We are a road-marking contractor with our own fleet and workshop, and we pay for every repair. We need a driverless road spraying robot with four paint guns, to replace crews who push single-gun machines between cones.

1. Quantity: 100 a year. The maker is a sheet-metal and welding shop. Its largest lathe swings 300 mm, and moulds or dies can't be paid back.
2. Cost: aim for €35,000 each to build.
3. Paint: carry 60 litres (80 kg) of water-based paint. One person refills from pails, pouring no higher than 1.1 m. Carry water to rinse the paint lines on site.
4. Pressure: 120 bar with four 0.019 inch tips open, and up to 200 bar with two. Use our stock of 7/8-14 tip guards.
5. Lines: outer guns at least 900 mm apart, any two neighbours as close as 160 mm, changed on the move.
6. Nozzle height: 150 to 350 mm above the road, with at least 80 mm of separate correction at each gun.
7. It must not drive through paint that it has just laid.
8. Travel: 1.3 m/s with a full tank up a 10% slope, following surveyed lines by satellite.
9. Supply: 48 V, to suit our chargers, drawing at most 3 kW. Two hours with the guns open per charge. Two people swap the battery at the roadside, lifting no more than 25 kg each.
10. Transport: through a 1,300 mm gate, onto a 2,200 mm trailer bed, at most 550 kg with paint.
11. Safety: while spraying, it stops before it touches a person who steps into its way, on that slope too. Stop buttons at both ends.
12. It works in rain, dust and paint mist.
13. Repairs: guns, belts and motors are changed in our workshop with hand tools. A dead machine can be towed off the road.

The designer's answer:

**What a full tank on a slope asks**

I take 500 kg laden. A 10% slope then needs 490 N, and 3% rolling drag adds 147 N. On 390 mm tyres that is 640 × 0.195 / 2 = 62 N m a wheel. A 750 W servo of 2.4 N m on a 40:1 reducer gives 2.4 × 40 × 0.9 = 86 N m. At 3,000 rpm the wheel turns at 75 rpm, or 1.53 m/s.

**Keeping the tyres out of wet paint**

The guns must pass last, so the boom trails and the opposite end, the tail, leads. The tail carries the laser scanner and the safety bumper. With the boom first, the robot only creeps, under a hold-to-run control.

Two driven wheels steer by their speed difference, and one castor carries the tail. Car steering would add a linkage and a fourth wheel that needs suspension to stay on the ground. Three wheels always touch. The price is a narrower footing, which matters when the tank is drawn out. Two satellite antennas stand 1,400 mm apart along the robot, so it knows its heading even at rest.

**Four lines that shift on the move**

Hand-set clamps would be cheapest, but they can't change on the move. A servo and ball screw for each head would work, at the cost of four long screws side by side. Instead, all four heads ride on two shared 15 mm rails, and each drives itself along a rack with a stepper and a 20-tooth pinion.

Half of the motor's 1.2 N m on a 10 mm radius gives 60 N. A 5.5 kg head needs about 30 N for seals, hose drag, cross slope and a gentle start.

The outer nozzles stand 1,035 mm apart. Outer heads move 200 mm inward and inner heads 100 mm either way, so the inner pair closes to 145 mm. Neighbouring ranges overlap. The controller keeps the heads apart, and rubber buffers meet at 100 mm.

**Height in two stages**

A lift alone can't correct one gun. Gun travel alone would need 200 mm at each head, and at the bottom the nozzle would hang 100 mm further below its single rail carriage. So the boom lifts 100 mm either way, and each gun dips 100 mm.

The lift hangs about 40 kg, or 400 N, on a Tr20 × 2 screw with a bronze nut. A 20 × 5 ball screw would run back under load, and the motor's brake holds only through the belt: with the belt torn, or off for repair, the boom would fall. This thread has a lead angle of 1.9°, against a friction angle of about 6° for greased bronze on steel, so the screw holds the boom by itself. The 400 W servo, geared 2:1 by belt, could give 1.27 × 2 × 6.28 × 0.2 / 0.002 = 1,600 N. The driver limits it to 1,500 N rated. The motor keeps its brake, against creep while the robot shakes.

Each gun slide weighs 2.5 kg with its hose. Its Tr12 × 2 screw gives about 100 N and locks itself, since its 3.3° lead angle lies below the friction angle. It has no brake: unpowered, it could creep 102 mm at most, onto a rubber stop.

**Wheels that fit the lathe**

The rim is sand-cast A356. A wooden pattern suits 200 rims a year where a die doesn't. With machining stock the casting measures 299 mm, so the finished tyre seat is 290 mm. A sand casting scatters by more than the 1 mm left under the 300 mm swing, so its draft or stock must shrink.

Aluminium shrinks more than the tyre's steel band in frost, so five screws through the band's flange carry the torque. Two keys drive the hub. At 200 N m, with one key taking two thirds, the aluminium sees 11,400 × 0.67 / (3 × 40) = 64 MPa, against about 165 MPa yield in T6, a temper still to be specified.

The axle is 42CrMo4, 35 mm thick, in two taper roller bearings. Its weakest section is at the inner end of the keyways. A threefold wheel load with a skid gives (5,500 × 50 + 1,300 × 195) / 2,900 = 180 MPa, against about 650 MPa yield when tempered; fatigue at the notches is still to be worked out.

**Paint in, water through**

A fixed tank would be filled through the roof, 1,068 mm up, and spills would run over the cabinet. This one draws out 525 mm through the left door on locking slides rated 220 kg, against 109 kg. Its filler neck ends 931 mm above the road. The shell is 304 sheet with four rolled corners. An 8 litre flush tank and two three-way valves turn the same circuit over to water.

The drawn tank moves the centre of mass 109 × 525 / 498 = 115 mm sideways. The tipping line lies about 250 mm out. With the battery drawer out on the same side, the centre of mass lies about 185 mm out, since it starts about 10 mm off the middle.

A 2 kW piston pump feeds a stainless manifold. A relief valve opens at 240 bar.

**Frame and skins at a hundred a year**

The chassis is 60 × 40 × 3 mm S235 tube, sawn and welded. An aluminium frame would save mass that the trailer doesn't need saved, and would cost more to buy and weld. With the load spread over the 1.02 m between axle and castor, at 2.5 g, each of two rails sees 4,900 × 1,020 / 8 × 2.5 / 2 / 8,700 = 90 MPa, against 235 MPa yield. The welds have yet to be checked for fatigue.

Skins are laser-cut and folded: 1.5 mm steel where they are welded to the cabinet frame, and aluminium for the hood and service panels, which people lift off. The rails lie on sawn 6063 profile, and the plates that carry the lift's and heads' bearings are milled in 6061. Boom boxes, hose clips, and belt and pinion guards are printed in ASA, which needs no mould.

**Power, stopping and leads**

A 100 Ah pack holds 4.8 kWh and weighs 45 kg, which is as much as two people may lift with some margin. It sits in a drawer with its main fuse.

Stop buttons, radio, scanner and bumper feed one safety relay. It takes the torque off the servos, drops two contactors in series and cuts the valve supply. Brakes and guns then close by spring.

If the brakes hold the motors' 2.4 N m, they give 985 N at the road. Down the 10% slope, without counting on drag, that leaves (985 − 490) / 500 = 1.0 m/s². From 1.53 m/s, with 0.15 s of delay, the robot stops in 1.2 + 0.23 = 1.4 m. The scanner's field is set to 1.5 m, but the bumper reaches 70 mm ahead of the scanner's eye. That leaves 30 mm, less than the 100 mm usually allowed for a scanner's measuring error, so the field must grow.

Two corrugated conduits loop from the nose to the boom and take up the lift's travel, with the paint hoses tied along them. Inner heads have loops in their leads.

**Assembly and repair**

The chassis is welded and coated first. The mast, tank, pump, battery drawer and wheel drives go on while it is open, then the cabinet and nose. The boom arrives complete with its heads. The doors, electrical plate and hood close it.

Guns leave their split clamps by two screws. A head's belt lies under a small cover, and the branch fuses and drivers lie behind one rear cover. A key button lifts the wheel brakes from a battery of its own, and four lugs take the tow straps.

**Check against the brief**

- Cost: not costed; parts and hours must be priced against the €35,000 before release. The shared rails and racks, steel tube frame, folded skins, sand-cast rims and printed boxes serve it.
- Paint and filling: met. 60 litres in a 67 litre tank, poured at 931 mm. With four guns open a tank lasts 12.5 minutes.
- Rinsing: water and valves are aboard. Whether 8 litres is enough is to be tested.
- Pressure: by rating the pump suits 4.8 l/min at 120 bar, and 200 bar with two guns. To be tested. The guards' thread is met.
- Lines: met. 1,035 mm across, and 145 mm or less between any two neighbours.
- Height: met. Nozzles from 114 to 414 mm, with 100 mm at each gun.
- Wet paint: met while the tail leads.
- Travel: met by calculation, 1.53 m/s and 62 of 86 N m. Line following is to be tested.
- Power: 1.5 kW pump, 640 × 1.3 / 0.8 = 1.0 kW drive and 0.25 kW for the rest make about 2.8 kW on the slope at 1.3 m/s. Two guns at 200 bar raise the pump to 1.6 kW and the sum to 2.9 kW. Tight, to be measured; the full 1.53 m/s would take up to 3.1 kW there, so the controller must cap the speed.
- Running time: 4.8 / 2.0 = 2.4 hours on the level with a new pack. One aged below 83% misses the two hours and must be replaced. To be tested.
- Battery swap: the lift is met, 22.5 kg each. Four M8 screws and a plug come off first, with a key held under the drawer, so the time at the roadside is to be tested.
- Transport: met in size, 1,146 mm wide and 1,986 mm long. I budgeted 370 kg empty, but the pieces add up to an estimated 418 kg, or about 506 kg with paint and 8 kg of rinse water. That is inside 550 kg, to be weighed.
- Stopping: 1.4 m against a 1.5 m field that must grow, to be tested. Missed for anyone who steps in closer than that: they meet the foam bumper or, beside the body, a boom end without one. Scanners on both sides must see people before they step in, from ahead of the tail back to the boom ends: 2.7 m out, at a walking pace of 1.6 m/s and 0.15 + 1.53 / 1.0 = 1.7 s to stop. Cones and traffic that near would halt the robot too, so beside them it must spray slower with a shorter field, and whether that leaves a useful pace is to be tested. Still to be worked out are a place where the lowered guns don't block their view, one safety input more than the relay has left, and a speed signal safe enough to switch their fields. Stop buttons at both ends: met.
- Rain, dust and mist: a roof dam, foam seals and filtered louvres are fitted. To be tested. The boom's rails and racks lie open to the mist; covers for them must be worked out.
- Repairs and towing: met by layout. Getting the lift motor out of the nose is to be tested.

Weak spots still open: heads that only software keeps from touching their buffers, to be tried at full speed, and the creeping pace with the boom first, which the buyer has yet to accept.

The footing with both drawers out I don't accept: on a side slope, or with someone leaning on the tank, the robot could tip. An interlock must let only one drawer out at a time, which keeps the centre of mass within 10 + 115 = 125 mm of the middle. That is half way to the tipping line; whether it is enough with someone leaning on the tank on a side slope is to be tested. A rod between the drawers, which the battery tray lifts into the tank's cradle, could do it. What ends its stroke, and the spring that brings it back down, have to be worked out.

I have yet to put the side scanners and the interlock into the model that follows, and I won't release it without both.

design.py (build123d, millimetres) builds the pieces and their assembly, and ends with product, the parts list, where each made piece names the folder of its shop programs. Its other words: bodies: what moves as one, the first standing still; joins: how the copies of a body hold; joints: a tree, each at 0 in the pose drawn; stops: copies that meet at the end of a range; couples: gears, screws, belts and cables; rolls: how it runs on the floor; cables: drawn only; order: each copy with the way it comes from, and how far; show: about six seconds of the product at work; along: threaded on before the wire is fixed; carries: the load of its use; yearly: how many are made in a year; spec: the ratings, loads, sizes and flows of such a product; drives: what moves each axis; tools: tool points with their payload. Part 1 of 7:

FILE: design.py
"""Driverless road spraying robot: two drive wheels and a castor, a lifting boom, four gun heads that shift and dip."""

import math
from collections import defaultdict
from functools import cache

from build123d import *


X, Y, Z = Vector(1, 0, 0), Vector(0, 1, 0), Vector(0, 0, 1)  # across, rearward, up; the drive axle lies at y = 0
CUT = Mode.SUBTRACT
SIDES = (1, -1)
PITCH = {3: 0.5, 4: 0.7, 5: 0.8, 6: 1, 8: 1.25, 10: 1.5, 12: 1, 14: 1.5, 24: 1.5}  # from M12 on, fine threads
CLEAR = {3: 3.4, 4: 4.5, 5: 5.5, 6: 6.6, 8: 9, 10: 11}
SINK = {3: (6.5, 3.5), 4: (7.5, 4.5), 5: (9.5, 5.5), 6: (11, 6.5)}  # counterbores: diameter, depth
CLINCH = {3: (4.2, 6.3, 1.5), 4: (5.4, 7.9, 2), 5: (6.4, 8.7, 2), 6: (8.75, 11.05, 4)}  # self-clinching nuts: hole, diameter, height
RIVET_NUT = {5: (7, 10, 1, 12, 5.5, 5.6), 6: (9, 13, 1.5, 14, 6.5, 7.2)}  # blind rivet nuts: hole, head, its thickness, length under it, thread length, neck
GROMMET = {40: (32, 48, 43), 25: (19, 31, 28), 16.5: (12.5, 21.5, 19)}  # by hole: bore, flange, the small lip of the quick-fit kind
WASHER = {3: (3.2, 7, 0.5), 4: (4.3, 9, 0.8), 6: (6.4, 12, 1.6)}  # ISO 7089: bore, diameter, thickness
LEAD_IN, RIVET_HEAD, SEAL_T = 0.5, RIVET_NUT[5][2], 1.5
GASKET_T, GASKET_GAP, GASKET_STOP_D = 3, 2, 13  # closed-cell foam, squeezed by a third, down to the rings that lie in its holes


def both(half):
    return (-half, half)


def grid(us, vs):
    return [(u, v) for u in us for v in vs]


def about(centre, spots):
    return [(centre[0] + u, centre[1] + v) for u, v in spots]


def symmetric(corners):
    return [*corners, *[(-u, *rest) for u, *rest in reversed(corners)]]


def ring(circle, count, start=0, centre=(0, 0)):
    turns = [math.radians(start + 360 * k / count) for k in range(count)]
    return [(centre[0] + circle / 2 * math.cos(a), centre[1] + circle / 2 * math.sin(a)) for a in turns]


# Chassis skin
HALF, SKIRT_T = 400, 2
BUMPER_Y, TAIL_Y, CORNER = -345, 1162, 55
BELLY, CREASE, BUMPER_Z, TAIL_Z, LEDGE, DECK = 155, 230, 305, 313, 387, 442
BELLY_X, BELLY_Y, CREASE_END = HALF - (CREASE - BELLY), (-215, 1057), 1024
STEP_Y = (645, 709)
ARCH_R = 201

# Swivel castor, as sold
SWIVEL_D = 200  # wheel diameter
SWIVEL_W = 50  # tread width
SWIVEL_H = 235  # total height, floor to plate top
SWIVEL_PL = 140  # plate length
SWIVEL_PW = 110  # plate width
SWIVEL_PT = 4  # plate thickness
SWIVEL_HX = 105  # bolt holes apart, along the plate's length
SWIVEL_HY = 80  # bolt holes apart, along its width
SWIVEL_HOLE = 11  # bolt hole
SWIVEL_OFF = 55  # axle behind the swivel axis
SWIVEL_HUB = 59  # hub length, between the fork's legs
SWIVEL_AXLE = 12  # axle bolt
SWIVEL_T = 4  # fork sheet thickness
SWIVEL_RACE = 86  # diameter of the swivel bearing
SWIVEL_RH = 14  # height of the swivel bearing

# Taper roller bearing 30207, as sold
ROLLER_BORE = 35  # bore
ROLLER_OD = 72  # outside diameter
ROLLER_T = 18.25  # width in all, back to back
ROLLER_B = 17  # width of the inner ring
ROLLER_CW = 15  # width of the outer ring
ROLLER_RI = 1.5  # inner ring: corner radius at the back, smallest
ROLLER_RO = 1.5  # outer ring: corner radius at the back, smallest
ROLLER_ROLLER = 8.7  # roller diameter, middle
ROLLER_N = 17  # rollers
ROLLER_ANGLE = 13.856  # outer raceway from the axis
ROLLER_LEAN = 11.931  # roller axis from the shaft's axis
ROLLER_APEX = -117.359  # height where the cones meet
ROLLER_S = 129.395  # from there to the roller's middle

# Locking drawer slides, as sold: one size for the battery, one for the tank
SLIDE_T, SLIDE_L, SLIDE_OUT, SLIDE_H, TANK_SLIDE_H = 19, 700, 525, 45, 76
LEVER_PIVOT, LEVER_DOG, LEVER_TAB, LEVER_TURN = SLIDE_L - 18, 27, 28, 16  # the release lever: its place, its two arms, its swing

# Chassis frame
DECK_T, DECK_REAR_X = 2, 386
TUBE_W, TUBE_H, TUBE_T = 40, 60, 3
FRAME_Z = (DECK - DECK_T - TUBE_H, DECK - DECK_T)
RAIL_X, RAIL_Y = 250, (-285, 1090)
FRAME_X = RAIL_X + TUBE_W / 2
CROSS_Y, OUTRIGGER_Y = (230, 700), (-130, 230, 700, 1110)
AXLE_PLATE_T, AXLE_TIE_Z, WEB_T = 10, 310, 4
CASTOR_Y, CASTOR_PAD_T, CASTOR_BOLTS = 1020, 12, grid(both(SWIVEL_HY / 2), both(SWIVEL_HX / 2))
DECK_WAY_Y, DECK_WAY_X, WAY_D = 1024, (170, 310, 90), 40
DECK_WAYS, DECK_VENTS = symmetric(grid(DECK_WAY_X, [DECK_WAY_Y])), symmetric(grid(range(36, 220, 16), [872]))
LUG_X, LUG_Y, LUG_Z, LUG_T, LUG_EYE = RAIL_X - 15, (-135, 1135), 200, 8, 32  # eyes to lash and tow by

# The tail leads while the robot sprays, and carries its guards
SCANNER_Y, SCANNER_Z, SCANNER_PLATE_T = RAIL_Y[1] + TUBE_W - TUBE_T, (215, 270), 6
SCANNER_SCREWS = grid(both(62), (SCANNER_Z[0] + 10, SCANNER_Z[1] - 10))
CUSHION_X, CUSHION_Z, CUSHION_H, CUSHION_DEEP, CUSHION_BASE = 370, (TAIL_Z + LEDGE) / 2, 66, 100, 3
CUSHION_SCREWS, CUSHION_LEAD = symmetric(grid((20, 240), [CUSHION_Z])), (DECK_WAY_X[2], CUSHION_Z)

# Wheels; the hub's sizes run outward from the middle of the robot
TYRE_D, TYRE_W, TREAD_BLOCKS, SPOKES = 390, 104, 30, 5
RIM_D, RIM_STOCK = 290, 2.5
AXLE_Z, WHEEL_X, TYRE_BAND_D = TYRE_D / 2, HALF - TYRE_W, RIM_D + 4
RIM_WEB, RIM_SEAT, RIM_BOSS, CAP_D = 8, 56, 72, 52
LIP_D, LIP_Z = RIM_D - 10, TYRE_W - 5  # the step in the rim's lip
TYRE_FLANGE_T, TYRE_SCREWS, TYRE_TAP = 2, ring(RIM_D - 12, SPOKES, 180 / SPOKES), 12
CAP_CROWN, CAP_HOLLOW = ((CAP_D - 8, 7), (CAP_D + 8, 4)), (CAP_D - 5, 2)
CAP_SPIGOT = ((CAP_D - 1, -8), (CAP_D + 0.1, -7), (CAP_D + 0.1, 0), (CAP_D + 3, 0), (CAP_D + 3, 1.5), (CAP_D + 8, 1.5))  # a blade goes under the rim to lever it off
AXLE_D, AXLE_END_D, COLLAR_D, AXLE_TAP, SEAT_FIT = 35, 30, 45, 22, 0.02
HUB_D, HUB_PILOT, HUB_X, HUB_TAP = 124, 84, (196, 288), 18
CUP_SHOULDER, CUP_X = 62, (232, 256)  # the two bearing shoulders
COLLAR_X, LOCK_X = CUP_X[1] + ROLLER_T, CUP_X[0] - ROLLER_T
AXLE_X, AXLE_THREAD = (145, WHEEL_X + RIM_SEAT - 1), (203, 216)
WHEEL_KEY, DRIVE_KEY = (10, 8, 50, 5, 323), (8, 7, 40, 4, 171)  # DIN 6885: width, height, length, depth, place
KEYWAYS = (("Wheel key", WHEEL_KEY, AXLE_D, 0), ("Wheel key", WHEEL_KEY, AXLE_D, 180), ("Drive key", DRIVE_KEY, AXLE_END_D, 0))  # two in the aluminium hub: 64 MPa at 200 N m
HUB_BOLTS, REDUCER_BOLTS = ring(104, 4), ring(104, 4, 45)
REDUCER_X, REDUCER_FACE = 81, 75  # where the motor joins it
WHEEL_SERVO = (80, 165, 70, 19, 35, 90, 6)  # square, length, pilot, shaft, shaft length, bolt circle, thread

# Battery drawer
HATCH_Y, HATCH_Z, GAP = (270, 660), (153, 365), 2
LATCH_AT, LATCH_W, LATCH_H, LATCH_CAM = (325, 257), 72, 132, 42
LATCH_SCREWS = grid([0], both(60))
TRAY_X, TRAY_Y, TRAY_TOP = -235, (HATCH_Y[0] + 2, HATCH_Y[1] - 2), 275
SLIDE_X, SLIDE_Z = -306, 207
SLIDE_SCREWS, SLIDE_PLATE_T = (160, 400, 640), 3
GUSSET_X, GUSSET_L = FRAME_X - 6, 130  # they brace the slide plates fore and aft
SLIDE_PLATE_Y = (TRAY_Y[0] - SLIDE_T - SLIDE_PLATE_T, TRAY_Y[1] + SLIDE_T)
MOTOR_WAY_Z = 360
BATTERY_X, BATTERY_Y, BATTERY_H, BATTERY_PLUG = (-90, 350), (285, 645), 190, 115  # drawn out, it lifts clear of the skirt
BATTERY_BOLTS = grid((BATTERY_X[0] - 14, BATTERY_X[1] + 14), (400, 600))
FUSE_AT = (-180, 350)  # on the tray, next to the socket

# Cabinet
CAB_X, CAB_Y, ROOF, SKIN = 390, (-102, 1134), 1068, 1.5
BEVEL = 68
POST, POST_T = 30, 2
POST_X = CAB_X - SKIN - POST / 2
DOOR_Y, DOOR_GAP, DOOR_R = (-33, 398), 3, 8
PANEL_Y = DOOR_Y[1] + DOOR_GAP
POST_Y = (PANEL_Y + SKIN + RIVET_HEAD + POST / 2, 880, CAB_Y[1] - SKIN - POST / 2)
SILL, HEADER, FRONT_RAIL_Z = DECK + 40, ROOF - SKIN - 20, 980
POST_SCREWS, SILL_SCREWS = (600, 930), (-56, 760, 1060)
BULKHEAD_Y = POST_Y[1] + POST / 2 + RIVET_HEAD
PIVOT_Y, PIVOT_SEAT, PIVOT_SLEEVE, PIVOT_WASHER, PIVOT_HOLE = -18, RIVET_NUT[6][2], (6.4, 10, 12), 2, 10.4
DOOR_LIP, DOOR_OPEN, DOOR_PLAY, DOOR_RIB, DOOR_RIB_Y, DOOR_STOP_T, DOOR_STOP_REACH = 30, 90, 1, 20, 310, 4, 100
DOOR_Z = (SILL + PIVOT_SEAT + PIVOT_WASHER, HEADER - PIVOT_SEAT - PIVOT_WASHER - DOOR_PLAY)
PANEL_END = (654, 858)  # the slanted edge, under the hood
PANEL_PINS, PANEL_SLIDE = (620, 800), 25  # pins on sill and header; the panel slides forward off them
CATCH_D, CATCH_T, CATCH_REACH, STOP_ARM_Z = 16, 4.5, 120, DOOR_Z[1] - SKIN - DOOR_STOP_T / 2  # a pot magnet holds the open door
STRIKE_Y, LOCK_DEEP = 370, SKIN + POST + DOOR_STOP_T
DAM_Y, DAM_T, DAM_H = 885, 3, 24  # turns the roof's water off to the sides, ahead of the electrics
LOCK_AT, LOCK_W, LOCK_H, LOCK_RISE, LOCK_SCREWS = (353, 705), 36, 138, 49, (30, 95)
WAY_X, NOSE_WAY_Z, ROOF_WAY_Z = (105, 170), 925, 1018
NOSE_WAYS, BULKHEAD_WAYS = symmetric(grid(WAY_X, [NOSE_WAY_Z])), [*symmetric(grid(WAY_X, [ROOF_WAY_Z])), (0, ROOF_WAY_Z)]
HOSE_WAYS, HOSE_D = grid(both(290), [490]), 16  # 3/8 inch hose; its 22 mm swivel nuts pass the grommets
LEAD_WAY_D, PLUG_WAY_D = 16.5, 25  # the larger passes a TNC plug
CABINET_FAN = (-155, 830)  # draws air over the pump, and blows spray mist away from the lift

# Rear hood and what it carries
HOOD_STANDOFF = 30
HOOD_X, HOOD_BACK, HOOD_Z = 402, CAB_Y[1] + RIVET_HEAD + HOOD_STANDOFF, (441, 1100)
HOOD_EDGE = ((703, HOOD_Z[0]), (639, 490), (860, HOOD_Z[1]))
FAN_T, FAN_WIRE, FAN_AT, FAN_SCREWS = 25, 1.6, grid(both(200), [890]), grid(both(52.5), both(52.5))
SWITCH_AT, CHARGE_AT, PANEL_PITCH = (-250, 1022), (250, 1022), 56
INTAKE_AT, LOUVRE_FLOOR = [(x, 570) for x, _ in FAN_AT], 3
BUTTON_D, BUTTON_L, BUTTONS = 22, 28, {"Reset button": (-170, 1022), "Brake button": (-110, 1022)}
AERIAL_STUD, AERIAL_L, REAR_AERIAL, FRONT_AERIAL = 16, 14, (140, 1022), (-325, 830)
ACCESS_X, ACCESS_Z, ACCESS_LAP, REAR_COVER_T, HOOD_RIB_T = 320, (495, 964), 28, 2, 3
COVER_Y = HOOD_BACK + GASKET_GAP
REAR_COVER_SCREWS = grid(both(ACCESS_X + ACCESS_LAP / 2), (ACCESS_Z[0], sum(ACCESS_Z) / 2, ACCESS_Z[1])) + grid(both(110), (ACCESS_Z[0] - ACCESS_LAP / 2, ACCESS_Z[1] + ACCESS_LAP / 2))
LAMP_AT, LAMP_L, RADAR_AT, RADAR_L, LAMP_H = (1018, 413), 168, (902, 413), 60, 44
LAMP_SCREWS = [(y + u, z) for (y, z), length in ((LAMP_AT, LAMP_L), (RADAR_AT, RADAR_L)) for u in both(length / 2 - 6)]
REAR_TOWER, REAR_ANTENNA, REAR_STOP = (0, 953), (0, 1120), (-326, 1070)
TOWER_D, TOWER_FOOT, TOWER_BASE, TIER, TOWER_RISE, TOWER_SCREWS = 50, 8, 110, 61, 25, ring(54, 4, 45)
TIER_SPIGOT_D, TIER_SPIGOT_L = 44, 15  # each tier plugs into the one below
ANTENNA_D, ANTENNA_H, ANTENNA_POST, ANTENNA_BOLT, ANTENNA_PLUG = 156, 57, 57, 15.875, 54  # the bolt is 5/8-11 UNC
ANTENNA_POST_D = (16.5, 38)
STOP_W, STOP_H, STOP_SCREWS = 58, 44, ((-20, -20), (20, 20))

# Nose
NOSE_PLAN = ((135, -356), (263, -232))
NOSE_TOP, NOSE_R, NOSE_BLEND, GUARD_T, NOSE_CAP_T, COVER_END, COVER_SEAM = 1040, 24, 45, 2, 3, -196, 5
GUARD_ARCH, COVER_ARCH = (195, 803, 25), (214, 842, 70)  # half width, top, corner radius
GUARD_SHOULDER = 965
GUARD_SCREWS, COVER_SCREWS = grid(both(243), (560, 900)), grid([-205], (520, 880))
FRONT_TOWER, FRONT_ANTENNA, FRONT_STOP = (0, -174), (0, -280), (58, -120)
ELBOW_AT, ELBOW_RISE, ELBOW_SCREWS, CONDUIT_D = (170, -150), 23, grid([0], both(31)), 34
CLIP_AT, CLIP_SCREWS = (-140, 935), grid([0], both(14))

# Lift
PROFILE, PROFILE_BORE, PROFILE_PORTS = 40, 18.5, grid(both(14), both(14))
MAST_X, MAST_Y, MAST_Z = 100, -270, (458, 930)
MAST_TOP = MAST_Z[1] + 20
MAST_PORTS = [(s * MAST_X + u, MAST_Y + v) for s in SIDES for u, v in PROFILE_PORTS]
RAIL_20 = dict(w=20, h=17.5, waist=14.6, pitch=60, hole=6, head=9.5, sink=8.5, top=30, gap=4.6, wide=44, long=77.5, steel=50.5, holes=grid(both(18), both(16)), thread=5, deep=6)
RAIL_15 = dict(w=15, h=10, waist=12.6, pitch=40, hole=3.5, head=6, sink=4.5, top=16, gap=4, wide=32, long=58.8, steel=43.4, holes=grid(both(12.5), both(12.5)), thread=3, deep=4)
LIFT_RAIL_L, LIFT_TRAVEL, LIFT_BLOCK_Z = 460, 100, (620, 710)
LIFT_PLATE_Y = (MAST_Y - PROFILE / 2 - RAIL_20["top"] - 12, MAST_Y - PROFILE / 2 - RAIL_20["top"])
LIFT_BLOCK_SCREWS = [(s * MAST_X + v, z + u) for s in SIDES for z in LIFT_BLOCK_Z for u, v in RAIL_20["holes"]]
BALL_Y, NUT_Z, FOOT_SEAT, SUPPORT_SEAT, NUT_SEAT = -285, (640, 680), 32.02, 40, 36.05
BALL_NUT_SCREWS, SUPPORT_SCREWS, BRACKET_SCREWS = ring(47, 4, 45), ring(50, 4, 45), grid(both(29), (650, 670))
LIFT_SERVO = (60, 150, 50, 14, 30, 70, 5)
LIFT_BELT, LIFT_CENTRES, LIFT_PULLEY_Z = (5, 40, 20), 98.7, 959  # pitch and teeth
LIFT_MOTOR_Y = BALL_Y + LIFT_CENTRES
STAY_T, STAY_FRONT, BELT_TAKE_UP, STAY_SCREWS, STAY_BOLTS = 4, -248, 4, grid((-72, -48, 48, 72), [-237]), grid(both(60), [FRONT_RAIL_Z])
BRACE_T, LIMIT_X, OVERRUN = 4, 26, 2  # the limit switches see the nut bracket just past the lift's range
BRACE_Z = (NUT_Z[0] - LIFT_TRAVEL - OVERRUN, NUT_Z[1] + LIFT_TRAVEL + OVERRUN)
BUFFER_AT, BUFFER_STANDOFF = grid(both(50), [-326]), 60
BELT_GUARD_SCREWS, BELT_GUARD_EAR = grid(both(48), [BALL_Y]), 5
FOOT_BOLTS = grid(both(138), (RAIL_Y[0] - TUBE_W / 2, -255))
CAMERA_AT, CAMERA_W, CAMERA_SCREWS, CAMERA_BOLTS = (-170, -326, 783), 40, grid(both(10), [0]), (808, 828)
CAMERA_TILT = 12  # it looks past the bumper, at the road just behind the guns

# Boom
BOOM_X, BOOM_Y, BEAM_Z = 548, -560, (552, 625)
BOOM_FRONT, BOOM_BACK = BOOM_Y - PROFILE / 2, BOOM_Y + PROFILE / 2
BOOM_RAIL_L, END_T = 1090, 4
END_SCREWS = [(BOOM_Y + u, z + u) for z in BEAM_Z for u in both(14)]
BAR, BAR_Z, BAR_X = 25, 496, (-460, -230, 0, 230, 460)
BAR_SPACER = (CLEAR[5], 20, BEAM_Z[0] - PROFILE / 2 - BAR_Z - BAR)
ARM_T, ARM_R, ARM_X, ARM_SCREWS, ARM_BOLTS = 6, 10, 65, (96, 118, 140), grid([MAST_X], (604, 648))
ARM_ROOT = (590, 662)  # at the top of the lift 41 mm stay free under the arch
TIE_T, TIE_SCREWS = 6, grid(both(20), BEAM_Z)
MODULE, PINION_TEETH, PINION_Z, BACKLASH = 1, 20, 607, 0.1
PINION_HUB, PINION_L, PINION_BORE = (17, 8), 18, 8.02
RACK, RACK_L, RACK_X, RACK_Z, RACK_SCREWS = 15, 498, 298, PINION_Z + MODULE * PINION_TEETH / 2, (-210, -70, 70, 210)
BOX_X, BOX_Z, BOX_DEEP, BOX_EAR, BOX_SCREWS = 290, (508, 572), 61, 6, both(48)
BOX_HALF, BOX_WALL, BOX_LID_T, GLAND_D, GLAND_AT = 40, 3, 2, 20, (22, 530)
BOX_Y = BOOM_BACK + BOX_LID_T + GASKET_GAP
TEE_X, TEE_Z, TEE_DEEP, TEE_PORT, TEE_TAB, TEE_SCREWS = 405, 508, 36, 30, 4, both(15)
STRIP_X, STRIP_Y, STRIP_H, STRIP_SCREWS = 30, (12, 32), 26, grid(both(18), [22])

# Heads; x runs from the middle of the head
HEAD_PITCH, SHIFT, DIP, NEEDLE_LIFT = 345, 200, 100, 2.5
HEAD_X = [HEAD_PITCH * (k - 1.5) for k in range(4)]
CARRIAGE_W, HEAD_W = 58, 44
CARRIAGE_Y = (BOOM_FRONT - RAIL_15["top"] - 8, BOOM_FRONT - RAIL_15["top"])
COLUMN_Y, COLUMN_Z = CARRIAGE_Y[0] - RAIL_15["top"] - PROFILE / 2, (444, 636)
DIP_BLOCK_Z, DIP_RAIL_L, LEAD_NUT_L = 503, 190, 20
DIP_BUFFER = (11.8, 16, 3)  # a rubber ring on a washer at the tip stops the nut without jamming it
LEAD_SCREW_TIP = COLUMN_Z[1] - LEAD_NUT_L - DIP - OVERRUN - DIP_BUFFER[2]
TOP_Z, COVER_TOP = (648, 662), 692
DIP_BELT, DIP_CENTRES, DIP_MOTOR_Z, DIP_PULLEY_Z = (2, 20, 20), 59, 657, 667
DIP_MOTOR_Y = COLUMN_Y - DIP_CENTRES
HEAD_FRONT = DIP_MOTOR_Y - HEAD_W / 2
MOTOR_PLATE_Y, MOTOR_SEAT, HEAD_SEAT, REBATE_Y = (-518, -510), 38.2, 21.98, DIP_MOTOR_Y + HEAD_W / 2 + 1
NEMA_23, NEMA_17 = (56.4, 76, 38.1, 8, 21, 47.14), (42.3, 68, 22, 5, 24, 31)  # square, length, pilot, shaft, shaft length, holes
SHIFT_MOTOR_SCREWS, NIP_EAR, NIP_GAP = about((0, PINION_Z), grid(both(NEMA_23[5] / 2), both(NEMA_23[5] / 2))), 5, 1.5
CARRIAGE_SCREWS, MOTOR_PLATE_SCREWS = grid(both(23), [sum(CARRIAGE_Y) / 2]), grid(both(12), [sum(MOTOR_PLATE_Y) / 2])
RETAINER_SCREWS, BELT_COVER_SCREWS, SHROUD_SCREW = grid(both(14), [COLUMN_Y]), grid((-655, -626), [655]), (-670, 655)
SHROUD_BACK, SHROUD_Z, SHROUD_WAY_Z, SHROUD_T, WALL, SENSOR_ARM_T = -664, 519, 562, 2, 1.5, 2
SIGHT_TAB, SIGHT_AT, SIGHT_D, SIGHT_L = 40, (-710, 598), 5, 30  # a tab and a pin above it, to line the head up with a mark on the road
HEAD_BUFFER_AT, HEAD_STANDOFF, HEAD_BUFFER = (-572, sum(TOP_Z) / 2), 30, 12  # keeps the heads' middles 100 apart
SENSOR_ARM_W, SENSOR_ARM_R, SENSOR_ARM_Y, SENSOR_ARM_Z = 52, 24, (-712, -560, -524), (706, 749)
RANGER_Z, RANGER_WAY_Z, RANGER_L = 728, 711, 50
ARM_FOOT_H, ARM_FOOT_SCREWS = 14, grid(both(16), [-542])
SENSOR_ARM_SCREWS, RANGER_SCREWS = grid((-551, -533), [TOP_Z[1] + ARM_FOOT_H / 2]), grid((-695, -670), [RANGER_Z])
GUN_Y, GUN_D, GUN_ARM_Z, GUN_ARM_END, NOTCH_Y = -570, 28, (412, COLUMN_Z[0]), -518, -609
CLAMP_SCREWS = grid((GUN_Y - 21, GUN_Y + 21), [sum(GUN_ARM_Z) / 2])
GUN_Z, STEM_Z, TIP_Z = (380, 488), (334, 392), 294
GUARD_THREAD, GUARD_PITCH, STEM_THREAD = 22.225, 25.4 / 14, 14  # the guard's thread is 7/8-14 UNF
STEM_SHOULDER, STEM_BORE, STEM_RELIEF, STEM_FLATS, STEM_SPANNER = GUN_Z[0] - SEAL_T, 5.5, (11.7, 2.5), (360, 374), 19
INLET_AT = (-478, 475)

# Paint circuit
TANK_AT, TANK_L, TANK_W, TANK_R, TANK_H = (22, 188), 570, 316, 60, 385  # 67 litres to the brim, filled to 60
TANK_T, TANK_PLATE, TANK_LIP, TANK_RIM_T, PAD_T = 1.5, 2, 22, 6, 6
CRADLE_X, CRADLE_Y, CRADLE_Z, CRADLE_T = (-310, 356), TANK_W / 2 + 7, (503, 590), 3  # it draws out through the left door
TANK_SLIDE_X, TANK_SLIDE_Z = -353, 545
CRADLE_SCREWS = symmetric(grid((100, 290), [TANK_SLIDE_Z]))
TANK_SLIDE_SCREWS = [x - TANK_SLIDE_X for x, _ in CRADLE_SCREWS]
BEARER_T, BEARER_FOOT, BEARER_WAYS = 3, 40, [(x, DECK + 32) for x, _ in HOSE_WAYS]
BEARER_Y = CRADLE_Y + SLIDE_T + BEARER_T
BEARER_BOLTS = symmetric(grid((215, 320), [BEARER_Y - BEARER_FOOT / 2]))
TANK_Z = CRADLE_Z[0] + CRADLE_T
TANK_TOP = TANK_Z + TANK_PLATE + TANK_H
LID_X, LID_Z = 80, TANK_TOP + TANK_RIM_T + GASKET_GAP  # the lid lies off centre, so that all of it comes out of the cabinet
LID_L = TANK_L - 2 * LID_X
TANK_BOLTS, LID_SCREWS = grid(both(TANK_L / 2 + 30), both(110)), grid(both(95), both((TANK_W + TANK_LIP) / 2)) + grid(both((LID_L + TANK_LIP) / 2), both(80))
DRAIN_AT, DRAIN_D, DRAIN_BOSS, DRAIN_SEAL_T = (240, 0), 24, (48, 12), 2
FILLER_AT, FILLER_D, FILLER_SCREWS = (110, 0), 120, ring(140, 6)  # from the lid's middle
STIRRER_AT, STIRRER_SCREWS = (-LID_X, 0), ring(84, 4, 45)
SUCTION, RETURN = (22, 55, TANK_H + 16, 45), (12, 30, 110, 60)  # diameter, bend radius, leg, spout
SUCTION_AT, RETURN_AT, PIPE_Z = (-215, 90), ((-245, 100), (-268, 100)), TANK_TOP + TANK_RIM_T + 20
STIRRER_D, STIRRER_L, STIRRER_SOCKET, STIRRER_TAP, PADDLE_T = 20, 380, (12.05, 30), 16, 3
STIRRER_GAP, STIRRER_PIN, STIRRER_PIN_D = 2, 14, 4  # the shaft's top and its cross pin, under the motor's face
STEADY_FLANGE, STEADY_NECK, STEADY_BUSH, STEADY_SEAL = (100, 16), (40, 44), (20.08, 26, 25), (32, 7)  # the stirrer's bearing housing, its bush and its lip seal
VALVE_X, VALVE_Y, VALVE_BRACKET_T, VALVE_BOLTS = 243, (450, 605), 3, grid([220], (464, 591))
VALVES = {"Suction valve": ((500, 516), 50, 20, 55), "Return valve": ((560, 620), 36, 10, 35)}  # place, body, hose tail, its reach
DRIP_X, DRIP_Y, DRIP_T = (-345, 145), (470, 850), 2
PUMP_AT, PUMP_FEET, PUMP_BASE_T, MOUNT_H = (60, 660), grid((-270, 40), both(100)), 6, 20
MANIFOLD_AT, MANIFOLD, MANIFOLD_PORTS, MANIFOLD_BOLTS = (-120, 505), (50, 180, 40), (-57, -19, 19, 57), ((-17, -78), (17, 78))
MANIFOLD_FEET = about(MANIFOLD_AT, [(v, -u) for u, v in MANIFOLD_BOLTS])  # it lies across the drip tray
PORT_DEPTH, PORT_STUD, SPOT_D, SPOT_DEPTH = 13, 12, 25, 0.5
FLUSH_AT, FLUSH_HALF, FLUSH_H, FLUSH_BOLTS = (280, 730), 75, 380, grid([0], both(87))
BEARER_FEET = [(x, TANK_AT[1] + s * y) for s in SIDES for x, y in BEARER_BOLTS]
DECK_NUTS = grid(both(POST_X), SILL_SCREWS) + BEARER_FEET + MANIFOLD_FEET + VALVE_BOLTS + about(FLUSH_AT, FLUSH_BOLTS)

# Electrics
PLATE_STANDOFF, PLATE_T = 20, 2
PLATE_Y = BULKHEAD_Y + SKIN + PLATE_STANDOFF + PLATE_T
PLATE_SCREWS = grid(both(325), (510, 980))
DEVICES = {  # width, height, depth, places
    "Brake release": (60, 80, 60, [(-285, 570)]),
    "Contactor": (70, 80, 70, [(-210, 570), (-130, 570)]),
    "Branch fuses": (44, 60, 50, [(-68, 570)]),
    "Bus block": (140, 60, 50, [(30, 570)]),
    "Converter": (160, 100, 40, [(220, 570)]),
    "Servo driver": (100, 150, 50, [(-270, 725), (-150, 725), (-30, 725)]),
    "Stepper driver": (130, 150, 45, [(110, 725), (255, 725)]),
    "Computer": (170, 120, 60, [(-230, 890)]),
    "Satellite receiver": (110, 90, 35, [(-84, 890)]),
    "Safety relay": (100, 100, 70, [(27, 890)]),
    "Radio": (60, 90, 30, [(115, 890)]),
}
EAR, MAIN_FUSE = 7, (90, 40, 40)
FUSE_SCREWS = about(FUSE_AT, grid([0], both(MAIN_FUSE[1] / 2 + EAR)))
DEVICE_SCREWS = [(x, z + s * (height / 2 + EAR)) for _, height, _, places in DEVICES.values() for x, z in places for s in SIDES]
BOARD, BOARD_AT, BOARD_HOLES, BOARD_STANDOFF = (130, 90, 1.6), (230, 905), grid((-60, 0, 60), both(40)), 10
BOARD_PLUGS = {"left boom": (-35, 36), "right boom": (35, 36), "supply": (-46, -36), "dump": (-32, -36), "stirrer": (-18, -36), "pump": (12, -36), "pressure": (28, -36), "link": (45, -36)}
PLUG_H, LANES = 9, (1032, 1044, 1056, 1068, 1080)


# ---------------------------------------------------------------- features that many pieces share


def on(axis, level, spots):
    """Points of the plane square to the axis: (y, z), (x, z) or (x, y) at that level."""
    return [Vector(level, u, v) if axis.X else Vector(u, level, v) if axis.Y else Vector(u, v, level) for u, v in spots]


def plane(axis, level):
    return Plane.YZ.offset(level) if axis.X else Plane.XZ.offset(-level) if axis.Y else Plane.XY.offset(level)


def outline(where, corners):
    """A sketch through corners (u, v), or (u, v, radius) where they are rounded."""
    with BuildSketch(where) as sketch:
        with BuildLine():
            Polyline([c[:2] for c in corners], close=True)
        make_face()
        for u, v, radius in (c for c in corners if len(c) == 3 and c[2]):
            fillet(sketch.vertices().sort_by_distance((u, v, 0))[0], radius)
    return sketch.sketch


def prism(axis, span, corners, mode=Mode.ADD):
    extrude(outline(plane(axis, min(span)), corners), amount=max(span) - min(span), dir=axis, mode=mode)


def block(xs, ys, zs, mode=Mode.ADD, r=0, axis=Z):
    """A block between limits; r rounds its edges along the axis."""
    span, us, vs = (xs, ys, zs) if axis.X else (ys, xs, zs) if axis.Y else (zs, xs, ys)
    prism(axis, span, [(us[0], vs[0], r), (us[1], vs[0], r), (us[1], vs[1], r), (us[0], vs[1], r)], mode)


def rods(axis, span, d, spots=((0, 0),), mode=Mode.ADD):
    with BuildSketch(plane(axis, min(span))) as sketch:
        with Locations(*spots):
            Circle(d / 2)
    extrude(sketch.sketch, amount=max(span) - min(span), dir=axis, mode=mode)


def holes(axis, span, d, spots=((0, 0),)):
    rods(axis, span, d, spots, CUT)


def slots(axis, span, length, width, spots, turn=0, mode=CUT):
    with BuildSketch(plane(axis, min(span))) as sketch:
        with Locations(*spots):
            SlotOverall(length, width, rotation=turn)
    extrude(sketch.sketch, amount=max(span) - min(span), dir=axis, mode=mode)


def hexagon(span, flats, mode=Mode.ADD):
    prism(Z, span, ring(flats / math.cos(math.pi / 6), 6), mode)


def tapped(axis, face, depth, thread, spots=((0, 0),)):
    """Blind threads from a face (depth has a sign); the tap drill goes three pitches further."""
    holes(axis, (face, face + depth), thread, spots)
    holes(axis, (face, face + depth + math.copysign(3 * PITCH[thread], depth)), thread - PITCH[thread], spots)


def sunk(axis, span, thread, spots):
    """Counterbored holes for cap screws, the heads at the span's start."""
    head, depth = SINK[thread]
    holes(axis, span, CLEAR[thread], spots)
    holes(axis, (span[0], span[0] + math.copysign(depth, span[1] - span[0])), head, spots)


def turned(steps, mode=Mode.ADD):
    """A solid about Z through (diameter, z), or (diameter, z, corner radius)."""
    revolve(outline(Plane.XZ, [(d / 2, *rest) for d, *rest in steps]), Axis.Z, mode=mode)


def seat(axis, span, d, spot=(0, 0)):
    """A bore with a lead-in chamfer at the span's start."""
    holes(axis, span, d, [spot])
    with Locations(Plane(on(axis, span[0], [spot])[0], z_dir=axis * (span[1] - span[0]))):
        Cone(d / 2 + LEAD_IN, d / 2, LEAD_IN, align=(Align.CENTER, Align.CENTER, Align.MIN), mode=CUT)


def tube(axis, xs, ys, zs, wall):
    """Rectangular steel tube between limits."""
    block(xs, ys, zs, r=1.5 * wall, axis=axis)
    block(*[s if along else (s[0] + wall, s[1] - wall) for s, along in zip((xs, ys, zs), axis)], CUT, 0.5 * wall, axis)


def folded(t, panels, beside=(), radii=None):
    """Sheet folded from flat panels, each given by the corners of its outer face. A panel is bent from the first one
    that shares an edge with it (inside radius t, or radii[its number]); its other shared edges are open weld seams."""
    corners = [[Vector(p) for p in panel] for panel in (*panels, *beside)]
    flats = [Face(Wire.make_polygon(points)) for points in corners]
    middle = sum((flat.center() for flat in flats), Vector()) / len(flats)
    outs = [flat.normal_at() * math.copysign(1, flat.normal_at().dot(flat.center() - middle)) for flat in flats]
    bends = {}
    for j in range(len(flats)):
        for i in range(min(j, len(panels))):
            ends = [p for p in corners[j] if p in corners[i]]
            if len(ends) != 2:
                continue
            along, angle = (ends[1] - ends[0]).normalized(), outs[i].get_angle(outs[j])
            bent, r = j < len(panels) and j not in bends, (radii or {}).get(j, t)
            back = (t + r * bent) * math.tan(math.radians(angle / 2)) + 0.1 * (not bent)
            for a, b in ((j, i), (i, j)):
                inward = (outs[a] * outs[a].dot(outs[b]) - outs[b]).normalized()
                edge = Plane(ends[0] + inward * back, x_dir=along, z_dir=inward)
                flats[a] = flats[a].split(edge)
                if bent:
                    bends.setdefault(j, [r, angle]).append((a, edge))
    for flat, out in zip(flats[: len(panels)], outs):
        extrude(flat, amount=t, dir=-out)
    for r, angle, (j, far), (i, near) in bends.values():
        reach = [[p.X for p in (edge.to_local_coords(Vector(v)) for v in flats[k].vertices()) if abs(p.Z) < 1e-4] for k, edge in ((i, near), (j, far))]
        a, b = (near.origin + near.x_dir * u for u in (max(map(min, reach)), min(map(max, reach))))
        section = Face(Wire.make_polygon([a, b, b - outs[i] * t, a - outs[i] * t]))
        revolve(section, Axis(a - outs[i] * (t + r), outs[i].cross(outs[j])), angle)


def panel(axis, level, us, vs):
    return on(axis, level, [(us[0], vs[0]), (us[1], vs[0]), (us[1], vs[1]), (us[0], vs[1])])


def strips(axis, span, path):
    """The panels of a sheet of one section along the axis."""
    return [[*on(axis, span[0], (a, b)), *on(axis, span[1], (b, a))] for a, b in zip(path, path[1:])]


# ---------------------------------------------------------------- chassis skin


def facets(s):
    """The outer faces of the chassis on side s, and those that cross it."""
    x, nose, belly, turn = s * HALF, s * (HALF - CORNER), s * BELLY_X, BUMPER_Y + CORNER
    breaks = (ARCH_R + 4, SLIDE_PLATE_Y[0] - GAP, SLIDE_PLATE_Y[1] + SLIDE_PLATE_T + GAP) if s > 0 else (ARCH_R + 4,)
    crease = [(y, CREASE) for y in (CREASE_END, *reversed(breaks), BELLY_Y[0])]
    return dict(
        front=panel(Y, BUMPER_Y, both(nose), (BUMPER_Z, DECK)),
        chin=[(-nose, BUMPER_Y, BUMPER_Z), (nose, BUMPER_Y, BUMPER_Z), (belly, BELLY_Y[0], BELLY), (-belly, BELLY_Y[0], BELLY)],
        corner=strips(Z, (BUMPER_Z, DECK), [(nose, BUMPER_Y), (x, turn)])[0],
        cheek=[(nose, BUMPER_Y, BUMPER_Z), (x, turn, BUMPER_Z), (x, BELLY_Y[0], CREASE), (belly, BELLY_Y[0], BELLY)],
        side=on(X, x, [(turn, DECK), (STEP_Y[0], DECK), (STEP_Y[1], LEDGE), (TAIL_Y, LEDGE), (TAIL_Y, TAIL_Z), *crease, (turn, BUMPER_Z)]),
        bevel=[(x, breaks[-1], CREASE), (x, CREASE_END, CREASE), (belly, BELLY_Y[1], BELLY), (belly, breaks[-1], BELLY)],
        stubs=strips(Y, breaks[:2], [(x, CREASE), (belly, BELLY)]) if s > 0 else [],
        heel=[(x, TAIL_Y, TAIL_Z), (x, CREASE_END, CREASE), (belly, BELLY_Y[1], BELLY)],
        rear=panel(Y, TAIL_Y, both(x), (TAIL_Z, LEDGE)),
        ramp=[(-x, TAIL_Y, TAIL_Z), (x, TAIL_Y, TAIL_Z), (belly, BELLY_Y[1], BELLY), (-belly, BELLY_Y[1], BELLY)],
    )


def make_front_bumper():
    left, right = facets(1), facets(-1)
    with BuildPart() as bumper:
        folded(SKIRT_T, [left["front"], left["chin"], left["corner"], right["corner"], left["cheek"], right["cheek"]], [left["side"], right["side"]])
    return bumper.part


def make_rear_bumper():
    left, right = facets(1), facets(-1)
    with BuildPart() as bumper:
        folded(SKIRT_T, [left["ramp"], left["rear"], left["heel"], right["heel"]], [left["side"], right["side"], left["bevel"], right["bevel"]])
        ramp = Plane((0, BELLY_Y[1], BELLY), x_dir=X, z_dir=X.cross(Vector(0, TAIL_Y - BELLY_Y[1], TAIL_Z - BELLY)))
        extrude(outline(ramp, symmetric([(170, -5), (150, 150, 30)])), amount=5, both=True, mode=CUT)  # room for castor and scanner
        for x in both(LUG_X):
            extrude(outline(ramp, [(x + u, *rest) for u, *rest in symmetric([(8, 12, 4), (8, 170, 4)])]), amount=5, both=True, mode=CUT)
        wall = (TAIL_Y - SKIRT_T, TAIL_Y)
        holes(Y, wall, CLINCH[5][0], CUSHION_SCREWS)
        holes(Y, wall, LEAD_WAY_D, [CUSHION_LEAD])
    return bumper.part


def make_safety_bumper():
    """A switching strip in foam, on an aluminium base"""
    with BuildPart() as bumper:
        prism(Z, (CUSHION_Z - CUSHION_H / 2, CUSHION_Z + CUSHION_H / 2), symmetric([(CUSHION_X, 0), (CUSHION_X, 25, 15), (CUSHION_X - 100, CUSHION_DEEP, 60)]))
        holes(Y, (0, CUSHION_BASE), CLEAR[5], CUSHION_SCREWS)
        holes(Y, (CUSHION_BASE, CUSHION_DEEP), 14, CUSHION_SCREWS)
        rods(Y, (-10, 0), 14, [CUSHION_LEAD])  # cable sleeve
    return bumper.part


def make_scanner():
    """It hangs head down, and sweeps a plane 185 above the road"""
    low = SCANNER_Z[0]
    with BuildPart() as scanner:
        block(both(53), (0, 110), SCANNER_Z, r=8)
        block(both(70), (0, 4), SCANNER_Z, r=5, axis=Y)
        with Locations((0, 65, low)):
            Cone(35, 43, 45, align=(Align.CENTER, Align.CENTER, Align.MAX))
        holes(Y, (0, 4), CLEAR[5], SCANNER_SCREWS)
    return scanner.part


def skirt(s):
    faces = facets(s)
    with BuildPart() as side:
        folded(SKIRT_T, [faces["side"], faces["bevel"], *faces["stubs"]], [faces[k] for k in ("corner", "cheek", "heel", "rear")])
        holes(X, both(HALF), 2 * ARCH_R, [(0, AXLE_Z)])
        if s > 0:
            block((HALF - SKIRT_T, HALF), (HATCH_Y[0] - GAP, HATCH_Y[1] + GAP), (BELLY, HATCH_Z[1] + GAP), CUT, 3, X)
    return side.part


def make_left_skirt():
    return skirt(1)


def make_right_skirt():
    return skirt(-1)


def make_deck():
    x, slant = HALF - SKIRT_T, CORNER - 1
    with BuildPart() as deck:
        prism(Z, (-DECK_T, 0), symmetric([(x - slant, BUMPER_Y + SKIRT_T), (x, BUMPER_Y + SKIRT_T + slant), (x, STEP_Y[0]), (DECK_REAR_X, STEP_Y[0], 2), (DECK_REAR_X, RAIL_Y[1] + TUBE_W, 3)]))
        holes(Z, (-DECK_T, 0), CLEAR[8], FOOT_BOLTS + about(PUMP_AT, PUMP_FEET))
        holes(Z, (-DECK_T, 0), WAY_D, DECK_WAYS)
        slots(Z, (-DECK_T, 0), 34, 8, DECK_VENTS, 90)
        holes(Z, (-DECK_T, 0), CLINCH[6][0], DECK_NUTS)
    return deck.part


def make_ledge():
    x, y = HALF - SKIRT_T, TAIL_Y - SKIRT_T
    with BuildPart() as ledge:
        block(both(x), (STEP_Y[1], y), (-SKIRT_T, 0))
        block(both(FRAME_X), (STEP_Y[1], RAIL_Y[1] + TUBE_W), (-SKIRT_T, 0), CUT)
    return ledge.part


def make_hatch():
    with BuildPart() as hatch:
        block((-SKIRT_T, 0), HATCH_Y, HATCH_Z, r=2, axis=X)
        block((-SKIRT_T, 0), (LATCH_AT[0] - 30.5, LATCH_AT[0] + 30.5), (LATCH_AT[1] - 53.5, LATCH_AT[1] + 53.5), CUT, 3, X)
        holes(X, (-SKIRT_T, 0), CLEAR[4], about(LATCH_AT, LATCH_SCREWS))
    return hatch.part


def make_hatch_latch():
    with BuildPart() as latch:
        block(both(LATCH_W / 2), both(LATCH_H / 2), (0, 5), r=4)
        block(both(30), both(53), (-20, 0), r=3)
        block(both(26), (-49, 26), (-16, 5), CUT, 3)  # finger well
        block(both(24), (-22, 26), (0, 4))  # paddle
        holes(Z, (-20, 5), 16.2, [(0, LATCH_CAM)])
        holes(Z, (0, 4.5), 4, LATCH_SCREWS)
    return latch.part


def make_hatch_cam():
    with BuildPart() as cam:
        rods(Z, (-23.2, 4), 16)
        prism(Y, both(7), [(0, -23.2), (-44, -23.2), (-44, -5.2), (-64, -5.2), (-64, -2.1), (-41, -2.1), (-41, -20.1), (0, -20.1)])
        block(both(1), both(4), (0, 4), CUT)
    return cam.part


# ---------------------------------------------------------------- wheels


def make_tyre():
    with BuildPart() as tyre:
        turned([(TYRE_BAND_D, 2), (RIM_D + 30, 0), (TYRE_D, 2, 14), (TYRE_D, TYRE_W - 2, 14), (RIM_D + 30, TYRE_W), (TYRE_BAND_D, TYRE_W - 2)])
        for level, start in ((0, 180 / TREAD_BLOCKS), (TYRE_W - 44, 0)):  # two staggered rows of tread grooves
            with BuildSketch(Plane.XY.offset(level)):
                with PolarLocations(TYRE_D / 2, TREAD_BLOCKS, start + 3):
                    Rectangle(22, 13)
            extrude(amount=44, mode=CUT)
    return tyre.part


def make_tyre_band():
    """The rubber is vulcanised to it. Its flange carries the torque, since the aluminium rim shrinks out of the fit in frost"""
    bore, lip = RIM_D - 0.09, RIM_D - 28
    with BuildPart() as band:
        turned([(lip, -TYRE_FLANGE_T), (TYRE_BAND_D, -TYRE_FLANGE_T), (TYRE_BAND_D, TYRE_W - 2), (bore, TYRE_W - 2), (bore, 0), (lip, 0)])
        holes(Z, (-TYRE_FLANGE_T, 0), CLEAR[5], TYRE_SCREWS)
    return band.part


def spokes(floor, sections):
    """Lofts through sections (radius, lean, half width at the foot and at the crown, height), evenly round the wheel."""
    with BuildPart(mode=Mode.PRIVATE) as spoke:
        loft([outline(Plane((radius, 0, 0), x_dir=Y, z_dir=(1, 0, lean)), symmetric([(foot, floor), (crown, top, 3)])) for radius, lean, foot, crown, top in sections])
    with PolarLocations(0, SPOKES):
        add(spoke.part)


@cache
def rim_blank(stock=RIM_STOCK):
    """The wheel's outer form as cast: a dish with five raised spokes, with draft, and stock on the tyre seat, back, lip and boss."""
    with BuildPart() as blank:
        turned([(0, -stock), (RIM_D + 2 * stock + 4, -stock), (RIM_D + 2 * stock, TYRE_W + stock), (RIM_D - 18, TYRE_W + stock), (RIM_D - 23, RIM_WEB, 6),
                (82, RIM_WEB, 6), (72, RIM_BOSS + stock), (0, RIM_BOSS + stock)])
        spokes(2, ((28, 0, 15, 9, 62), (RIM_D / 2 - 6, 0, 33, 26, 88)))
    return blank.part


@cache
def rim_hollows(stock=RIM_STOCK):
    """What is cored out of the hub and the spokes from behind"""
    with BuildPart() as hollows:
        turned([(0, 40), (26, 40, 4), (30, -stock), (0, -stock)])
        spokes(-stock - 1, ((58, -0.05, 13, 7, 58), (RIM_D / 2 - 9, 0.03, 25, 18, 78)))
        split(bisect_by=Plane.XY.offset(-stock))
    return hollows.part


def make_rim():
    width, height, _, depth, _ = WHEEL_KEY
    with BuildPart() as rim:
        add(rim_blank())
        add(rim_hollows(), mode=CUT)
        turned([(AXLE_D + 2, 0), (RIM_D - 2, 0), (RIM_D, 1), (RIM_D, TYRE_W - 1), (RIM_D - 2, TYRE_W), (LIP_D, TYRE_W), (LIP_D, LIP_Z), (100, LIP_Z),
                (100, RIM_BOSS), (CAP_D, RIM_BOSS), (CAP_D, RIM_SEAT), (AXLE_D, RIM_SEAT), (AXLE_D, 1)], Mode.INTERSECT)
        block(both(AXLE_D / 2 + height - depth + 0.3), both(width / 2), (0, RIM_SEAT), CUT)  # two keyways, DIN 6885
        tapped(Z, 0, TYRE_TAP, 5, TYRE_SCREWS)
    return rim.part


def make_hub_cap():
    (d, floor), low, top = CAP_HOLLOW, CAP_SPIGOT[0][1], CAP_CROWN[0][1]
    with BuildPart() as cap:
        turned([(0, floor), (d, floor), (d, low), *CAP_SPIGOT, *reversed(CAP_CROWN), (0, top)])
    return cap.part


# ---------------------------------------------------------------- cabinet skin


def make_cabinet_side():
    (front, rear), jamb = CAB_Y, DOOR_Y[0] - DOOR_GAP - DOOR_PLAY
    with BuildPart() as side:
        prism(X, both(SKIN / 2), [(front, DECK), (STEP_Y[0] + 1, DECK), (STEP_Y[0] + 1, LEDGE + 0.5), (rear, LEDGE + 0.5), (rear, SILL), (BULKHEAD_Y, SILL, 10),
                                  (BULKHEAD_Y, ROOF), (front + BEVEL, ROOF), (front, ROOF - BEVEL)])
        prism(X, both(SKIN), [(jamb, SILL), (PANEL_END[0] + DOOR_GAP, SILL), (PANEL_END[1] + DOOR_GAP, HEADER), (jamb, HEADER)], CUT)
        holes(X, both(SKIN), CLINCH[3][0], LAMP_SCREWS)
        holes(X, both(SKIN), LEAD_WAY_D, [LAMP_AT, RADAR_AT])
    return side.part


def grille(span, x, z):
    slots(Y, span, 88, 6, grid([x], [z + 10 * k for k in range(-4, 5)]))


def make_cabinet_roof():
    front = CAB_Y[0]
    with BuildPart() as roof:
        folded(SKIN, strips(X, both(CAB_X - SKIN), [(BULKHEAD_Y, ROOF), (front + BEVEL, ROOF), (front, ROOF - BEVEL), (front, DECK)]))
        for d, spots in ((WAY_D, NOSE_WAYS + HOSE_WAYS), (AERIAL_STUD + 0.5, [FRONT_AERIAL]), (RIVET_NUT[6][1] + 4, STAY_BOLTS), (CLEAR[5], GUARD_SCREWS), (CLEAR[4], about(CABINET_FAN, FAN_SCREWS))):
            holes(Y, (front, front + SKIN), d, spots)
        grille((front, front + SKIN), *CABINET_FAN)
    return roof.part


def make_roof_dam():
    with BuildPart() as dam:
        block(both(CAB_X), (0, DAM_T), (0, DAM_H))
    return dam.part


def make_rear_band():
    with BuildPart() as band:
        block(both(CAB_X - SKIN), (-SKIN, 0), (LEDGE + 0.5, SILL))
    return band.part


@cache
def make_left_door():
    lip, rest = (DOOR_Y[0], STRIKE_Y - 5), (POST_SCREWS[0] + 40, POST_SCREWS[1] - 40)  # the rear lip shuts against the strike
    face = on(X, 0, [(lip[0], DOOR_Z[0]), (lip[1], DOOR_Z[0]), *grid([DOOR_Y[1]], (DOOR_Z[0], *rest, DOOR_Z[1])), (lip[1], DOOR_Z[1]), (lip[0], DOOR_Z[1])])
    with BuildPart() as door:
        folded(SKIN, [face, *[panel(Z, z, (-DOOR_LIP, 0), lip) for z in DOOR_Z], panel(Y, lip[0], (-DOOR_LIP, 0), DOOR_Z), panel(Y, DOOR_Y[1], (-SKIN - POST, 0), rest)])
        corners = door.edges().filter_by(Axis.X).filter_by_position(Axis.Y, STRIKE_Y, DOOR_Y[1]).sort_by(Axis.Z)
        fillet([corners[0], corners[-1]], DOOR_R)
        holes(Z, DOOR_Z, PIVOT_HOLE, [(POST_X - CAB_X, PIVOT_Y)])
        holes(X, (-SKIN, 0), 22.5, [LOCK_AT])
        holes(X, (-SKIN, 0), CLEAR[4], about(LOCK_AT, grid([0], LOCK_SCREWS)))
    return door.part


def mirrored(part):
    with BuildPart() as other:
        mirror(part, Plane.YZ)
    return other.part


def make_right_door():
    return mirrored(make_left_door())


def make_door_rib():
    with BuildPart() as rib:
        tube(Z, both(DOOR_RIB / 2), both(DOOR_RIB / 2), (DOOR_Z[0] + SKIN, DOOR_Z[1] - SKIN), SKIN)  # keeps the door from twisting
        holes(Y, (0, DOOR_RIB / 2), 4.5, [(0, DOOR_Z[0] + 20)])  # vent
    return rib.part

def make_door_stop_arm():
    """It lies under the door's upper flange, about the pivot; its toe swings against the stop on the header, where the magnet holds it"""
    toe, zs = -POST / 2 - DOOR_STOP_T, both(DOOR_STOP_T / 2)
    keeper, tip = toe - CATCH_T - 0.1, -CATCH_REACH - CATCH_D
    with BuildPart() as arm:
        prism(Z, zs, [(12, -13, 3), (12, 200, 3), (-12, 200, 3), (-12, 24, 10), (-68, toe, 5), (-DOOR_STOP_REACH, toe, 2), (-DOOR_STOP_REACH, keeper, 2),
                      (tip, keeper, 2), (tip, toe - 16, 3), (-60, toe - 16, 10), (-18, -13, 5)])
        holes(Z, zs, PIVOT_HOLE)
    return arm.part


def make_door_stop():
    xs = both(DOOR_STOP_T / 2)
    with BuildPart() as stop:
        block(xs, (PIVOT_Y + DOOR_STOP_REACH - 25, PIVOT_Y + CATCH_REACH + 12), (STOP_ARM_Z - 10, HEADER + 14), r=3, axis=X)
        holes(X, xs, 4, [(PIVOT_Y + CATCH_REACH, STOP_ARM_Z)])
    return stop.part


def make_door_strike():
    with BuildPart() as strike:
        block(both(DOOR_STOP_T / 2), (STRIKE_Y, POST_Y[0] + POST / 2 - 5), (LOCK_AT[1] - 20, LOCK_AT[1] + 20), r=4, axis=X)
    return strike.part


@cache
def make_left_service_panel():
    """Its slanted edge tucks under the hood, and its two forks slide onto pins; two thumb screws behind the door hold it."""
    levels, upright = (SILL + PIVOT_SEAT, HEADER - DOOR_GAP), (SILL + 40, HEADER - 40)
    (low, top), forks = levels, [(POST_Y[0] + POST / 2 + PANEL_SLIDE + 5, y + 12) for y in PANEL_PINS]
    face = on(X, 0, [*grid((PANEL_Y, *forks[0], PANEL_END[0]), [low]), *grid((PANEL_END[1], *forks[1][::-1], PANEL_Y), [top]), *grid([PANEL_Y], upright[::-1])])
    with BuildPart() as cover:
        folded(SKIN, [face, panel(Y, PANEL_Y, (-DOOR_LIP, 0), upright), *[panel(Z, z, (-DOOR_LIP, 0), fork) for z, fork in zip(levels, forks)]])
        corners = cover.edges().filter_by(Axis.X).filter_by_position(Axis.Y, PANEL_Y, POST_Y[0]).sort_by(Axis.Z)
        fillet([corners[0], corners[-1]], DOOR_R)
        holes(Y, (PANEL_Y, PANEL_Y + SKIN), CLEAR[6], grid([POST_X - CAB_X], POST_SCREWS))  # a size over, for the welded frame's scatter
        for z, y in zip(levels, PANEL_PINS):
            slots(Z, (z - SKIN, z + SKIN), 40, PIVOT_HOLE, [(POST_X - CAB_X, y + 12)], 90)
    return cover.part


def make_right_service_panel():
    return mirrored(make_left_service_panel())


def make_door_lock():
    with BuildPart() as lock:
        slots(Z, (0, 7), LOCK_H, LOCK_W, [(0, LOCK_RISE)], 90, Mode.ADD)
        chamfer(lock.edges().group_by(Axis.Z)[-1], 1.5)
        slots(Z, (7, 10), 92, 20, [(0, LOCK_RISE + 15)], 90, Mode.ADD)  # grip
        rods(Z, (-LOCK_DEEP, 0), 22)
        holes(Z, (-LOCK_DEEP, 7), 18.2)
        holes(Z, (0, 6), 4, grid([0], LOCK_SCREWS))
    return lock.part


def make_door_cam():
    back = -LOCK_DEEP - 0.1
    with BuildPart() as cam:
        rods(Z, (back - 3, 9), 18)
        prism(Z, (back - 3, back), [(0, -8), (36, -8, 5), (36, 8, 5), (0, 8)])
        block(both(1), both(4), (5, 9), CUT)
    return cam.part


def side_light(length):
    with BuildPart() as light:
        block(both(length / 2), both(LAMP_H / 2), (0, 7), r=4)
        chamfer(light.edges().group_by(Axis.Z)[-1], 1.5)
        holes(Z, (0, 7), CLEAR[3], grid(both(length / 2 - 6), [0]))
    return light.part


def make_side_lamp():
    return side_light(LAMP_L)


def make_side_radar():
    return side_light(RADAR_L)
